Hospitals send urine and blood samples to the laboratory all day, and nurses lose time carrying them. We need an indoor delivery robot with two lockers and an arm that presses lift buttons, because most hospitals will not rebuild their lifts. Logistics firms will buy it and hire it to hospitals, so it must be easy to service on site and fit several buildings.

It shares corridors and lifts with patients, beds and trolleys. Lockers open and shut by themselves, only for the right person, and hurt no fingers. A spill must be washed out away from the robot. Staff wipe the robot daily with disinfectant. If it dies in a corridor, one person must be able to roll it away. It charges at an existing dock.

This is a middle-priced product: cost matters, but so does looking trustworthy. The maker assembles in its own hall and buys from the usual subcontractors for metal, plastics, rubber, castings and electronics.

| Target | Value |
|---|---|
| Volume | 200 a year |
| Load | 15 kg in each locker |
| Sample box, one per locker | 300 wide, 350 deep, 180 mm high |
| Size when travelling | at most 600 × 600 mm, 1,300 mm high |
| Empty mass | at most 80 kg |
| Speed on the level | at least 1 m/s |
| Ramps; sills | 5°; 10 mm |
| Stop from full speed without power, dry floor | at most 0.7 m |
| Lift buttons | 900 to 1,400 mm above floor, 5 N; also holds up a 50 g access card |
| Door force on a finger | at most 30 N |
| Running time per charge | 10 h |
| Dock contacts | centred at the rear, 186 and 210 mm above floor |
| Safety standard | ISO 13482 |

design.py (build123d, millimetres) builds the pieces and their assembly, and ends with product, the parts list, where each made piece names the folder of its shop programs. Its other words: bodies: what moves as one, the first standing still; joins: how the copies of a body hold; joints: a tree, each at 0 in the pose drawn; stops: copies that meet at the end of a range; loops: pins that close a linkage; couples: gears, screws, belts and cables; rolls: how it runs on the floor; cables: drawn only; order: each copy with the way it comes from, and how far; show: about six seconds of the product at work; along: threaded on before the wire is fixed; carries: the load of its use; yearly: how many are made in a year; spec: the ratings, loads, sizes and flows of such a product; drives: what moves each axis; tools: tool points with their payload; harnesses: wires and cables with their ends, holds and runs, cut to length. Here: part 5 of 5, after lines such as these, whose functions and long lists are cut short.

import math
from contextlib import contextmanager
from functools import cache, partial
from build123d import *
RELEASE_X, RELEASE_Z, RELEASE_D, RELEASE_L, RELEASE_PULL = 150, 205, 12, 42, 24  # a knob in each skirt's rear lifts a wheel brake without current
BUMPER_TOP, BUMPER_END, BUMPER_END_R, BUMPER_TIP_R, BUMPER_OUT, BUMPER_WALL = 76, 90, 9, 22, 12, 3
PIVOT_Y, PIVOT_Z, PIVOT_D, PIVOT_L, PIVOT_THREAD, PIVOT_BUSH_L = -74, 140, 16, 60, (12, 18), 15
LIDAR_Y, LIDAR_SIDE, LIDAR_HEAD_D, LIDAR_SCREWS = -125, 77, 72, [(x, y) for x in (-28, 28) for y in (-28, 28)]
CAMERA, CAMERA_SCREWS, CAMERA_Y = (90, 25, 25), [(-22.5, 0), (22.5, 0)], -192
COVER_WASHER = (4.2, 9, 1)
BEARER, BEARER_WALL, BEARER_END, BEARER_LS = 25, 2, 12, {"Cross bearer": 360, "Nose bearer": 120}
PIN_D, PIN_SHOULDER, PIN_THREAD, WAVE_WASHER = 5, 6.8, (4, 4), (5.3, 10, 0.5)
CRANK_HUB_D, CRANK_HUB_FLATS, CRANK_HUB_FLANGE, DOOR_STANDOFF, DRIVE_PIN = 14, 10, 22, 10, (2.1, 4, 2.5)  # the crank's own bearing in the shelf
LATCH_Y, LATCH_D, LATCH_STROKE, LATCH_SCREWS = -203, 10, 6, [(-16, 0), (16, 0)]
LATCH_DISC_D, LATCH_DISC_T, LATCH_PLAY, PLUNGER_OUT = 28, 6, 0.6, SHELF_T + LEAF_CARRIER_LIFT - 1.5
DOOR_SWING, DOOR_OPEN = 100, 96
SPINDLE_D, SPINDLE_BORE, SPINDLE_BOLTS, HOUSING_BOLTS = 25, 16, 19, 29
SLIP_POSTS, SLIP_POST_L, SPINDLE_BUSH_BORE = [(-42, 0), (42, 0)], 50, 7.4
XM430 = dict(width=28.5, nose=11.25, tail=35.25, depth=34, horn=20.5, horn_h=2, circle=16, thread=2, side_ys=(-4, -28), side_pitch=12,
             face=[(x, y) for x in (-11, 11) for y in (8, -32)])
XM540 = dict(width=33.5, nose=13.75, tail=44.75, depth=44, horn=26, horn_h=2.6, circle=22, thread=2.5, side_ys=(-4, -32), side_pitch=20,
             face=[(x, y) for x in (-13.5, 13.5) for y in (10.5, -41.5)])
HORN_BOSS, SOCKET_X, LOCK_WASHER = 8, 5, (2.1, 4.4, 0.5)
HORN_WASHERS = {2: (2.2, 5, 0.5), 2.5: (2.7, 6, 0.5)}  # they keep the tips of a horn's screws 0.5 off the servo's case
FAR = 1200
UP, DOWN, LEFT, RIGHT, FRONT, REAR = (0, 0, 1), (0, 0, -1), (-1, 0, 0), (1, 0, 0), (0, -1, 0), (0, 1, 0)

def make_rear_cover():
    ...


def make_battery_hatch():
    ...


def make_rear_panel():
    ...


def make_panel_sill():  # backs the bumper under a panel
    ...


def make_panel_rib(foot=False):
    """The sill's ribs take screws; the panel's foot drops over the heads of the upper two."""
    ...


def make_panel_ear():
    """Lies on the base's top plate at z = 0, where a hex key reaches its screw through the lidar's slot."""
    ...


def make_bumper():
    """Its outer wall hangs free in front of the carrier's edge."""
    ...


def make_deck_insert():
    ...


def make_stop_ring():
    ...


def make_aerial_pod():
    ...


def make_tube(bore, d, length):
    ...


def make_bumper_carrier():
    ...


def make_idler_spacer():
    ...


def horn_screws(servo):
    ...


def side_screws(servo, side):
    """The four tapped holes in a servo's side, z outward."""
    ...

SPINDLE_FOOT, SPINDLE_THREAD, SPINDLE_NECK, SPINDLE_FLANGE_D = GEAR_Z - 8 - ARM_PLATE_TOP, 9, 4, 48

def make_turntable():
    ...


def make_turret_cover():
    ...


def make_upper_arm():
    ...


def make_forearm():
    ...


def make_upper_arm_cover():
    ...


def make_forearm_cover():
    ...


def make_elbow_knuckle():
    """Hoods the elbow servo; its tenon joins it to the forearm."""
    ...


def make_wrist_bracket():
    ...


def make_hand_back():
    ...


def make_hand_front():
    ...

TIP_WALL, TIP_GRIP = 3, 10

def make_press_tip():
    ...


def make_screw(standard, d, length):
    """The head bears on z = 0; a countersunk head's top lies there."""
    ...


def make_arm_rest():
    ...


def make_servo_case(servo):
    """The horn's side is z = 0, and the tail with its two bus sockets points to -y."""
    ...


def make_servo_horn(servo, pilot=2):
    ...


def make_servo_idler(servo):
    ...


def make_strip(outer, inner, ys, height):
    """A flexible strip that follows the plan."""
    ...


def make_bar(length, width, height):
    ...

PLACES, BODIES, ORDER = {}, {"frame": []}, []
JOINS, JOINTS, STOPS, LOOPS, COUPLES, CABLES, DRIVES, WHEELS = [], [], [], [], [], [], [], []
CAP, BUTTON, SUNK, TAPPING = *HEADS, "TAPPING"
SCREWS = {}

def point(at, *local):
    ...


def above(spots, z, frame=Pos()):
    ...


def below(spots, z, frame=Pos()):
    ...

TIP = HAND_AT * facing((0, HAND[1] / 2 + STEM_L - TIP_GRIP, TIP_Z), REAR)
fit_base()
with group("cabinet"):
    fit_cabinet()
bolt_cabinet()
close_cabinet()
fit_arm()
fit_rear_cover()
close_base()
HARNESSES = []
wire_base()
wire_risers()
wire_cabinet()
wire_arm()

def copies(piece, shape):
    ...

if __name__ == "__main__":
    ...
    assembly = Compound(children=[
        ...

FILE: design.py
        *copies("Deck insert", make_deck_insert()),  # Deck insert
        *copies("Stop ring", make_stop_ring()),  # Stop ring
        *copies("Arm rest", make_arm_rest()),  # Arm rest
        *copies("Aerial pod", make_aerial_pod()),  # Aerial pod
        *copies("Aerial", make_bar(44, 12, 1)),  # Aerial
        *copies("Upper arm", make_upper_arm()),  # Upper arm
        *copies("XM540 servo", make_servo_case(XM540)),  # XM540 servo
        *copies("XM540 horn", make_servo_horn(XM540)),  # XM540 horn
        *copies("XM540 idler", make_servo_idler(XM540)),  # XM540 idler
        *copies("Turntable", make_turntable()),  # Turntable
        *copies("Upper arm cover", make_upper_arm_cover()),  # Upper arm cover
        *copies("Turret cover", make_turret_cover()),  # Turret cover
        *copies("Elbow knuckle", make_elbow_knuckle()),  # Elbow knuckle
        *copies("Forearm", make_forearm()),  # Forearm
        *copies("Wrist bracket", make_wrist_bracket()),  # Wrist bracket
        *copies("Hand back", make_hand_back()),  # Hand back
        *copies("Lock washer", make_tube(*LOCK_WASHER)),  # Lock washer
        *copies("Horn washer M2", make_tube(*HORN_WASHERS[2])),  # Horn washer M2
        *copies("Horn washer M2.5", make_tube(*HORN_WASHERS[2.5])),  # Horn washer M2.5
        *copies("Idler spacer", make_idler_spacer()),  # Idler spacer
        *copies("Forearm cover", make_forearm_cover()),  # Forearm cover
        *copies("Hand front", make_hand_front()),  # Hand front
        *copies("Press tip", make_press_tip()),  # Press tip
        *copies("Rear cover", make_rear_cover()),  # Rear cover
        *copies("Cover washer", make_tube(*COVER_WASHER)),  # Cover washer
        *copies("Battery hatch", make_battery_hatch()),  # Battery hatch
        *copies("Panel rib", make_panel_rib()),  # Panel rib
        *copies("Panel foot", make_panel_rib(foot=True)),  # Panel foot
        *copies("Panel sill", make_panel_sill()),  # Panel sill
        *copies("Panel ear", make_panel_ear()),  # Panel ear
        *copies("Bumper", make_bumper()),  # Bumper
        *copies("Ribbon switch", make_strip(8, 1 + BUMPER_WALL, (-FAR, -BUMPER_END - 8), 14)),  # Ribbon switch
        *copies("Bumper carrier", make_bumper_carrier()),  # Bumper carrier
        *copies("Rear panel", make_rear_panel()),  # Rear panel
        *copies("Countersunk screw M2.5x8", make_screw(SUNK, 2.5, 8)),  # Countersunk screw M2.5x8
        *copies("Countersunk screw M3x8", make_screw(SUNK, 3, 8)),  # Countersunk screw M3x8
        *copies("Countersunk screw M3x12", make_screw(SUNK, 3, 12)),  # Countersunk screw M3x12
        *copies("Countersunk screw M4x12", make_screw(SUNK, 4, 12)),  # Countersunk screw M4x12
        *copies("Cap screw M2x4", make_screw(CAP, 2, 4)),  # Cap screw M2x4
        *copies("Cap screw M2x5", make_screw(CAP, 2, 5)),  # Cap screw M2x5
        *copies("Cap screw M2x8", make_screw(CAP, 2, 8)),  # Cap screw M2x8
        *copies("Cap screw M2.5x5", make_screw(CAP, 2.5, 5)),  # Cap screw M2.5x5
        *copies("Cap screw M2.5x6", make_screw(CAP, 2.5, 6)),  # Cap screw M2.5x6
        *copies("Cap screw M2.5x14", make_screw(CAP, 2.5, 14)),  # Cap screw M2.5x14
        *copies("Cap screw M4x14", make_screw(CAP, 4, 14)),  # Cap screw M4x14
        *copies("Cap screw M5x10", make_screw(CAP, 5, 10)),  # Cap screw M5x10
        *copies("Cap screw M5x20", make_screw(CAP, 5, 20)),  # Cap screw M5x20
        *copies("Cap screw M6x16", make_screw(CAP, 6, 16)),  # Cap screw M6x16
        *copies("Cap screw M6x70", make_screw(CAP, 6, 70)),  # Cap screw M6x70
        *copies("Button screw M2.5x5", make_screw(BUTTON, 2.5, 5)),  # Button screw M2.5x5
        *copies("Button screw M2.5x6", make_screw(BUTTON, 2.5, 6)),  # Button screw M2.5x6
        *copies("Button screw M2.5x8", make_screw(BUTTON, 2.5, 8)),  # Button screw M2.5x8
        *copies("Button screw M3x5", make_screw(BUTTON, 3, 5)),  # Button screw M3x5
        *copies("Button screw M3x6", make_screw(BUTTON, 3, 6)),  # Button screw M3x6
        *copies("Button screw M3x8", make_screw(BUTTON, 3, 8)),  # Button screw M3x8
        *copies("Button screw M3x12", make_screw(BUTTON, 3, 12)),  # Button screw M3x12
        *copies("Button screw M4x8", make_screw(BUTTON, 4, 8)),  # Button screw M4x8
        *copies("Button screw M4x10", make_screw(BUTTON, 4, 10)),  # Button screw M4x10
        *copies("Button screw M4x12", make_screw(BUTTON, 4, 12)),  # Button screw M4x12
        *copies("Button screw M4x20", make_screw(BUTTON, 4, 20)),  # Button screw M4x20
        *copies("Button screw M4x35", make_screw(BUTTON, 4, 35)),  # Button screw M4x35
        *copies("Button screw M5x8", make_screw(BUTTON, 5, 8)),  # Button screw M5x8
        *copies("Button screw M5x10", make_screw(BUTTON, 5, 10)),  # Button screw M5x10
        *copies("Button screw M5x12", make_screw(BUTTON, 5, 12)),  # Button screw M5x12
        *copies("Button screw M5x16", make_screw(BUTTON, 5, 16)),  # Button screw M5x16
        *copies("Button screw M5x30", make_screw(BUTTON, 5, 30)),  # Button screw M5x30
        *copies("Button screw M6x16", make_screw(BUTTON, 6, 16)),  # Button screw M6x16
        *copies("Button screw M6x20", make_screw(BUTTON, 6, 20)),  # Button screw M6x20
        *copies("Button screw M6x35", make_screw(BUTTON, 6, 35)),  # Button screw M6x35
        *copies("Button screw M8x20", make_screw(BUTTON, 8, 20)),  # Button screw M8x20
        *copies("Button screw M8x25", make_screw(BUTTON, 8, 25)),  # Button screw M8x25
        *copies("Tapping screw 2.2x6.5", make_screw(TAPPING, 2.2, 6.5)),  # Tapping screw 2.2x6.5
        *copies("Tapping screw 2.2x9.5", make_screw(TAPPING, 2.2, 9.5)),  # Tapping screw 2.2x9.5
        *copies("Tapping screw 2.9x9.5", make_screw(TAPPING, 2.9, 9.5)),  # Tapping screw 2.9x9.5
        *copies("Tapping screw 3.5x13", make_screw(TAPPING, 3.5, 13)),  # Tapping screw 3.5x13
        *copies("Tapping screw 4.2x9.5", make_screw(TAPPING, 4.2, 9.5)),  # Tapping screw 4.2x9.5
    ])


def made(material, finish, *names, **more):
    return {name: {"folder": name.lower().replace(" ", "_"), "material": material, "finish": finish, **more} for name in names}


def unit(sold_as, material, finish, grams, threads=None, **more):
    return {"bought": sold_as, "material": material, "finish": finish, "grams": grams, **({"threads": threads} if threads else {}), **more}


def thread(d, places, depth, male=False, pitch=None):
    """Threads that run down the z of each place."""
    spots = [at if isinstance(at, Location) else Pos(*at) for at in places]
    return [{"male": male, "d": d, "pitch": pitch or PITCH[d], "from": point(at), "to": point(at, 0, 0, -depth)} for at in spots]


def servo_pieces(model, servo, sold_as, grams, idler):
    taps = thread(2.5, side_screws(servo, -1) + side_screws(servo, 1), 3.5) + thread(2.5, servo["face"], 6)
    circle = thread(servo["thread"], above(horn_screws(servo), servo["horn_h"]), servo["horn_h"] - 0.1)
    return {f"{model} servo": unit(sold_as, "aluminium", BLACK_METAL, grams - 4, taps),
            f"{model} horn": unit(sold_as, "aluminium", "aluminium", 4, circle),
            f"{model} idler": unit(f"idler set ROBOTIS {idler}: bearing, idler disc and cap", "aluminium", BLACK_METAL, 4, circle)}


def standoff(d, length, flats, grams):
    return unit(f"brass standoff M{d} x {length}, male-female, {flats} AF", "brass", "brass", grams,
                thread(d, [(0, 0)], 2 * d, male=True) + thread(d, [(0, 0, length)], 2 * d))


PITCH = {2: 0.4, 2.5: 0.45, 3: 0.5, 4: 0.7, 5: 0.8, 6: 1, 8: 1.25, 12: 1.75}
WHITE, BLACK, BLACK_PAINT, BLACK_METAL = "#f2f2ef plastic", "#17181a plastic", "#17181a paint", "#1c1d20 paint"
BRIGHT_SCREWS = "Button screw M3x8", "Button screw M4x35", "Tapping screw 2.2x9.5"
HUB_MOTOR = "brushless hub motor 170 mm, 24 V 200 W, 7 N m, with spring-applied brake of 8 N m (coil 20 to 30 V, hand release lever), Hall sensors, 1024-line encoder and solid tyre"
RELEASE_CABLE = "twist-lock pull knob for a 12.5 hole, stroke 24, with Bowden cable"

SLIP_RING_UNIT = "capsule slip ring 22 x 48, flange 44, 12 rings of 3 A and one USB 2.0 channel, with leads"
CASTOR = "swivel castor 100 high, trail 24, plate 77 x 67, non-marking wheel 75 x 25, 75 kg"
STOP_BUTTON = "emergency stop button for a 22.3 hole, mushroom 40, latching, 2 NC, 24 V 3 A"
FAN_UNIT = "fan 60 x 60 x 15 with brushless motor, 24 V 1.5 W"
LATCH = "solenoid bolt 24 V 7 W, 6 mm stroke, 8 N pull, extended by a 2.5 N spring, plunger tapped M4, with release knob"

product = {
    "name": "Indoor delivery robot with two lockers and a button-pressing arm",
    "yearly": 200,
    "pieces": {
        **made("ABS", WHITE, "Front shell", "Left shell", "Right shell", "Rear cover", "Front foot rib", "Front top rib", "Side foot rib", "Side top rib",
               "Door rebate", "Left leaf", "Right leaf", "Leaf rib", "Astragal", "Bezel"),
        **made("ABS", BLACK, "Side skirt", "Left skirt", "Battery hatch", "Rear panel", "Skirt rib", "Skirt lug", "Skirt toe", "Panel sill", "Panel rib", "Panel foot",
               "Deck", "Deck insert", "Bezel batten"),
        **made("ABS", BLACK, "Liner tray", "Liner hood", inside="#a5ecf7 plastic"),
        **made("ABS", "#e3c81e plastic", "Stop ring"),
        **made("acrylic", "#3f9dff plastic", "Front diffuser", "Rear diffuser"),
        **made("acrylic", "#5fe3ff plastic", "Lamp window"),
        **made("PA12", BLACK_PAINT, "Screen pod", "Aerial pod", "Stop well", "Contact block", "Turret cover", "Upper arm cover", "Forearm cover", "Wrist bracket"),
        **made("PA12", "#f2f2ef paint", "Hand back", "Hand front", "Speaker cover"),
        **made("PA12", WHITE, "Speaker holder"),
        **made("PA12", BLACK, "Drop sensor holder", "Panel ear", "Battery guide"),
        **made("rubber EPDM", "black rubber", "Bumper", "Buffer"),
        **made("foam", "black rubber", "Battery pad"),
        **made("silicone", "grey rubber", "Press tip"),
        **made("mild steel S235", BLACK_PAINT, "Bottom plate", "Battery tunnel", "Battery stop", "Battery bar", "Castor bracket", "Base top plate", "Leaf carrier"),
        **made("mild steel S235", "zinc steel", "Camera bracket", "Cover bracket", "Slip ring plate", "Cable spine", "Battery rail", "Tie rod"),
        **made("structural steel S355", BLACK_PAINT, "Bumper carrier", "Castor arm", "Door crank", "Idler link", "Guide link"),
        **made("structural steel S355", "zinc steel", "Axle clamp"),
        **made("aluminium 5052-H32", BLACK_PAINT, "Lidar plate", "Cabinet floor", "Middle shelf", "Drive shelf", "Upper arm", "Forearm"),
        **made("aluminium 5052-H32", "#f2f2ef paint", "Jamb"),
        **made("aluminium 6061-T6", "aluminium", "Arm plate", "Yaw plate", "Wheel carrier", "Pivot block", "Rocker pillar", "Base post", "Yaw housing", "Idler spacer"),
        **made("aluminium 6061-T6", BLACK_METAL, "Slot post", "Turntable", "Elbow knuckle"),
        **made("aluminium 6063-T6", "aluminium", "Upright"),
        **made("aluminium 6063-T6", BLACK_METAL, *BEARER_LS),
        **made("acetal (POM)", "white plastic", "Buffer sleeve"),
        **made("acetal (POM)", BLACK, "Glide", "Thrust ring"),
        **made("steel C45", "blackened steel", "Yaw gear", "Yaw pinion"),
        **made("steel C45", "blackened steel", "Yaw spindle", threads=thread(SPINDLE_D, [(0, 0, SPINDLE_FOOT + SPINDLE_THREAD)], SPINDLE_THREAD, male=True, pitch=1.5)),
        **made("stainless steel 303", "stainless steel", "Pivot post", "Yaw spacer", "Latch disc", "Crank hub"),
        **made("stainless steel 304", "stainless steel", "Damper washer"),
        **made("brass C260", "nickel", "Charging contact"),
        **made("FR4", "green plastic", "Power board", "Base board", "Head board"),
        **servo_pieces("XM430", XM430, "smart servo actuator DYNAMIXEL XM430-W350-R, 12 V 2.3 A, 4.1 N m, spur gears 353:1, absolute encoder", 82, "HN12-I101"),
        **servo_pieces("XM540", XM540, "smart servo actuator DYNAMIXEL XM540-W270-R, 12 V 4.4 A, 10.6 N m, spur gears 272:1, absolute encoder", 165, "HN13-I101"),
        "Hub motor stator": unit(HUB_MOTOR, "steel", "steel", 1700),
        "Hub motor rotor": unit(HUB_MOTOR, "aluminium", BLACK_METAL, 1300),
        "Hub motor brake": unit(HUB_MOTOR, "steel", "zinc steel", 750),
        "Brake lever": unit(HUB_MOTOR, "steel", "zinc steel", 30),
        "Tyre": unit(HUB_MOTOR, "rubber", "black rubber", 450),
        "Castor plate": unit(CASTOR, "steel", "zinc steel", 153),
        "Castor fork": unit(CASTOR, "steel", "zinc steel", 194),
        "Castor wheel": unit(CASTOR, "polyurethane", "grey plastic", 87),
        "Battery": unit("lithium-ion battery pack 7S, 25.2 V (21 empty, 29.4 full), 35 Ah, with protection circuit, thermistor, fuse and handle", "ABS", "#24406e plastic", 5000),
        "Wheel driver": unit("two-channel hub motor driver 20 to 48 V, 2 x 15 A, CAN", "aluminium", BLACK_METAL, 450),
        "Computer": unit("fanless navigation computer 9 to 36 V 30 W, with Wi-Fi and 4G", "aluminium", "dark grey paint", 850),
        "Servo supply": unit("DC-DC converter 24 V (18 to 36) to 12 V 15 A", "aluminium", "aluminium", 260),
        "Lidar": unit("360 degree lidar 30 m, 5 V 2 W, USB", "PC", BLACK, 190, thread(3, below(LIDAR_SCREWS, 0), 5)),
        "Depth camera": unit("stereo depth camera 90 x 25 x 25, 5 V 2 W, USB-C", "aluminium", "#26282c paint", 72, thread(3, below(CAMERA_SCREWS, 0), 4.5)),
        "Range sensor": unit("ultrasonic range sensor 10 to 30 V 0.3 W, RS-485, with lead", "ABS", BLACK, 12),
        "Drop sensor": unit("time-of-flight distance sensor 2 m, 3.3 V 0.07 W, I2C with settable address, with lead", "ABS", BLACK, 2),
        "Touch display": unit("8 inch touch display 5 V 4 W, USB-C", "glass", "#16224a plastic", 260),
        "Stop button body": unit(STOP_BUTTON, "PA6", BLACK, 14, thread(22, [(0, 0, -0.5)], 12.5, male=True, pitch=1.5)),
        "Stop button head": unit(STOP_BUTTON, "PA6", "#d8321e plastic", 14),
        "Stop button nut": unit(STOP_BUTTON, "PA6", BLACK, 4, thread(22, [(0, 0, 6)], 6, pitch=1.5)),
        "Stop button contacts": unit(STOP_BUTTON, "PA6", "grey plastic", 28),
        "Main switch": unit("snap-in rocker switch, cut-out 28.5 x 22, 1-pole, 30 V 30 A", "PA6", BLACK, 12),
        "Brake release": unit(RELEASE_CABLE, "steel", "zinc steel", 45, thread(RELEASE_D, [(0, 0, -0.5)], RELEASE_L - 0.5, male=True, pitch=1)),
        "Release knob": unit(RELEASE_CABLE, "PA6", BLACK, 12),
        "Release nut": unit(RELEASE_CABLE, "steel", "zinc steel", 3, thread(RELEASE_D, [(0, 0, 3)], 3, pitch=1)),
        "Slip ring stator": unit(SLIP_RING_UNIT, "PA6", BLACK, 35),
        "Slip ring rotor": unit(SLIP_RING_UNIT, "PA6", BLACK, 15),
        "Rotor sleeve": unit("rubber sleeve 10 x 16 x 6, EPDM", "rubber", "black rubber", 1),
        "Spindle bush": unit("slit rubber cable bush for a 16 bore, flange 22, grips 7.4 to 8", "rubber", "black rubber", 3),
        "Fan frame": unit(FAN_UNIT, "PBT", BLACK, 22),
        "Fan rotor": unit(FAN_UNIT, "PBT", BLACK, 16),
        "Loudspeaker": unit("mylar loudspeaker 40 mm, 8 ohm, 1 W, with leads", "steel", "dark grey paint", 11),
        "Latch solenoid": unit(LATCH, "steel", "zinc steel", 62),
        "Latch bolt": unit(LATCH, "steel", "steel", 18, thread(4, below([(0, 0)], -PLUNGER_OUT), 9)),
        "LED ring strip": unit("LED strip 8 mm, blue, 24 V 10 W, self-adhesive", "silicone", "#3f9dff plastic", 30),
        "Locker lamp": unit("LED lamp bar 240 mm, blue, 24 V 3 W, self-adhesive", "PC", "#5fe3ff plastic", 25),
        "Ribbon switch": unit("ribbon switch 14 x 4, normally open, 30 V 1 A, with 8k2 end resistor and lead", "PVC", "yellow plastic", 55),
        "Aerial": unit("printed aerial 2.4 / 5 GHz, 44 x 12, with coax lead", "FR4", "green plastic", 3),
        "Grommet": unit("nylon snap-in grommet for a 35 hole in 4 mm plate, bore 30", "PA6", BLACK, 3),
        "Cover washer": unit("rubber washer 4.2 x 9 x 1, EPDM", "rubber", "black rubber", 0.1),
        "Arm rest": {"bought": "FOOT 12x4"},
        "Rocker bush": unit("plain bush 16 x 18 x 15, plastic", "acetal", "dark grey plastic", 1.2),
        "Damper lining": unit("friction washer 16.3 x 30 x 2, moulded brake lining", "phenolic", "dark grey plastic", 2),
        "Disc spring": unit("disc spring DIN 2093 C, 31.5 x 16.3 x 0.8, 1.85 high when free, 650 N at 1.2", "spring steel", "blackened steel", 3.6),
        "Crank bush": unit("flanged plain bush 14 x 16 x 4, flange 22, plastic", "acetal", "dark grey plastic", 0.5),
        "Drive pin": unit("steel spacer sleeve 2.1 x 4 x 2.5", "steel", "steel", 0.2),
        "Rocker pivot": unit("shoulder screw ISO 7379, 16 x 60, M12, 12.9", "steel", "blackened steel", 146, thread(PIVOT_THREAD[0], [(0, 0)], PIVOT_THREAD[1], male=True)),
        "Root bush": unit("flanged plain bush 10 x 12 x 6, flange 18, plastic", "acetal", "dark grey plastic", 0.5),
        "Link bush": unit("flanged plain bush 5 x 7 x 5, flange 11, plastic", "acetal", "dark grey plastic", 0.2),
        "Shoulder screw": unit("low-head shoulder screw 5 x 6.8, M4 with locking patch", "stainless steel", "stainless steel", 2, thread(PIN_THREAD[0], [(0, 0)], PIN_THREAD[1], male=True)),
        "Wave washer": unit("wave spring washer 5.3 x 10 x 0.15, 1 high when free, 12 N at 0.5", "spring steel", "blackened steel", 0.07),
        "Root wave washer": unit("wave spring washer 10.5 x 20 x 0.2, 1.5 high when free, 15 N at 0.5", "spring steel", "blackened steel", 0.4),
        "Pivot washer": unit("large washer ISO7093 M6, 18 x 1.6, zinc steel", "steel", "zinc steel", 2.8),
        "Stop dowel": {"bought": "ISO2338 6x14"},
        "Lock washer": unit("spring lock washer M2, DIN 127 B, 2.1 x 4.4 x 0.5", "spring steel", "blackened steel", 0.05),
        "Contact sleeve": unit("brass spacer sleeve 3.2 x 4.5 x 3", "brass", "brass", 0.2),
        "Horn washer M2": unit("shim washer 2.2 x 5 x 0.5, steel", "steel", "blackened steel", 0.06),
        "Horn washer M2.5": {"bought": "ISO7089 M2.5", "finish": "blackened steel"},
        "Spindle nut": unit("self-locking slotted nut M25x1.5, size KM5", "steel", "zinc steel", 28, thread(SPINDLE_D, [(0, 0, 7)], 7, pitch=1.5)),
        "Key": unit("parallel key DIN6885 A 4 x 4 x 10, steel C45", "steel", "steel", 1.2),
        "Board standoff": standoff(3, 8, 5.5, 2),
        "Deck standoff": standoff(3, 15, 5.5, 3),
        "Yaw standoff": standoff(4, 40, 7, 14),
        "Slip ring standoff": standoff(4, SLIP_POST_L, 7, 17),
        "Servo standoff": standoff(2.5, DOOR_STANDOFF, 4, 1.2),
        "Nut M3": {"bought": "ISO4032 M3"},
        "Lock nut M6": {"bought": "ISO7040 M6"},
        "Lock nut": {"bought": "ISO7040 M8"},
        "Clinch standoff": {"bought": "STANDOFF M3x10"},
        **{f"Clinch nut M{d}": {"bought": f"CLINCH M{d}"} for d in (4, 5, 6)},
        **{f"Bearing 6805 {part} ring": {"bought": "BEARING 6805"} for part in ("inner", "outer")},
        **{piece: {"bought": f"{standard} {'M' * (standard != TAPPING)}{d}x{length}", "finish": "zinc steel" if piece in BRIGHT_SCREWS else "blackened steel"}
           for piece, (standard, d, length) in SCREWS.items()},
    },
    "bodies": BODIES,
    "joins": JOINS,
    "joints": JOINTS,
    "stops": STOPS,
    "loops": LOOPS,
    "couples": COUPLES,
    "cables": CABLES,
    "drives": DRIVES,
    "tools": [{"on": "Press tip-1", "at": point(TIP, 0, 0, TIP_GRIP + TIP_WALL), "payload_kg": 0.05}],  # an access card
    "rolls": {"along": FRONT, "wheels": WHEELS},
    "carries": [{"on": [f"Liner tray-{k}"], "newtons": 150} for k in (1, 2)],
    # Rails (the pack gives 25.2 V, 21 when empty and 29.4 when full)
    #   PACK      20 A fuse: the battery at the power board (harness Battery); CHARGE joins it through a 10 A fuse, an ideal diode and a shunt (Charging)
    #   VBAT      behind the main switch (Main switch), so that it cuts every load on the dock too
    #   DRIVE     15 A fuse, behind both stop relays, with a suppressor: wheel driver (Drive supply)
    #   BRAKE     2 A fuse, behind the first stop relay and the brake relay: lifts the wheel brakes, 0.6 A each (Left wheel, Right wheel)
    #   SERVO24   7.5 A fuse, behind both stop relays: servo supply and the arm's relay (Riser, Servo supply)
    #   +12V      15 A from the servo supply, in four 3 A branches: DOOR12, and behind the arm's relay ARM12, LEFT12, RIGHT12
    #   +24V      5 A fuse, stays on at a stop: computer; AUX (2 A) for head board, lights, latches and fan; AUX24 (1.1 A) for base board, sensors and relay coils
    #   5 V       from the computer's ports: lidar, cameras, display
    # Loads and inputs
    #   hub motors with Hall sensors and encoders: wheel driver (Left wheel, Right wheel), commanded over CAN by the base board (Driver bus)
    #   wheel brakes: they fall in when a stop contact or a bumper opens the relays, or the power or the base board fails; the base board reads
    #     their rail, and at each reset tries them against the motors, so a hand release that is left pulled is found
    #   servos, each with its own driver and encoder: RS-485 from the head board (Yaw, Arm feed, slip ring, Arm, Upper and Lower locker, door links)
    #   latches, lamps, light ring, fan: low-side switches on the head board (lockers, Upper lamp, Fan); loudspeaker: its amplifier there (Loudspeaker)
    #   stop button: each of its two contacts feeds one stop relay, the first also the arm's (Stop button, Riser); the base board reads both contacts
    #     and both relays, and precharges and closes the relays only after a reset on the screen (Base link)
    #   bumpers: comparators on the base board watch each end resistor, and drop the stop relays when one is pressed or cut (bumpers, Base link)
    #   range sensors, drop sensors, charge meter: base board (rangers, drop sensors, Base link)
    #   lidar, floor camera (Sensor riser), hand camera (Arm feed, slip ring, Arm), display (Display), aerials, head board (Board link): computer
    "harnesses": HARNESSES,
    "order": ORDER,
    "show": [
        {"move": {"upper left door": -DOOR_OPEN, "upper right door": -DOOR_OPEN}, "light": True, "seconds": 1},
        {"move": {"upper latch": -LATCH_STROKE, "roll": 400, "fan": 1440}, "seconds": 1},
        {"move": {"yaw": -120, "shoulder": 110, "elbow": 85, "wrist": 25}, "seconds": 1.8},
        {"move": {"shoulder": 120, "elbow": 100, "wrist": 20}, "seconds": 0.5},
        {"move": {"shoulder": 110, "elbow": 85, "wrist": 25, "upper latch": 0, "lower latch": LATCH_STROKE}, "seconds": 0.4},
        {"move": {"yaw": 0, "shoulder": 0, "elbow": 0, "wrist": 0, "upper left door": 0, "upper right door": 0, "lower left door": DOOR_OPEN, "lower right door": DOOR_OPEN}, "seconds": 1.5},
    ],
    "spec": {"grams": 68000, "volts": 25.2, "run_hours": 10},
}
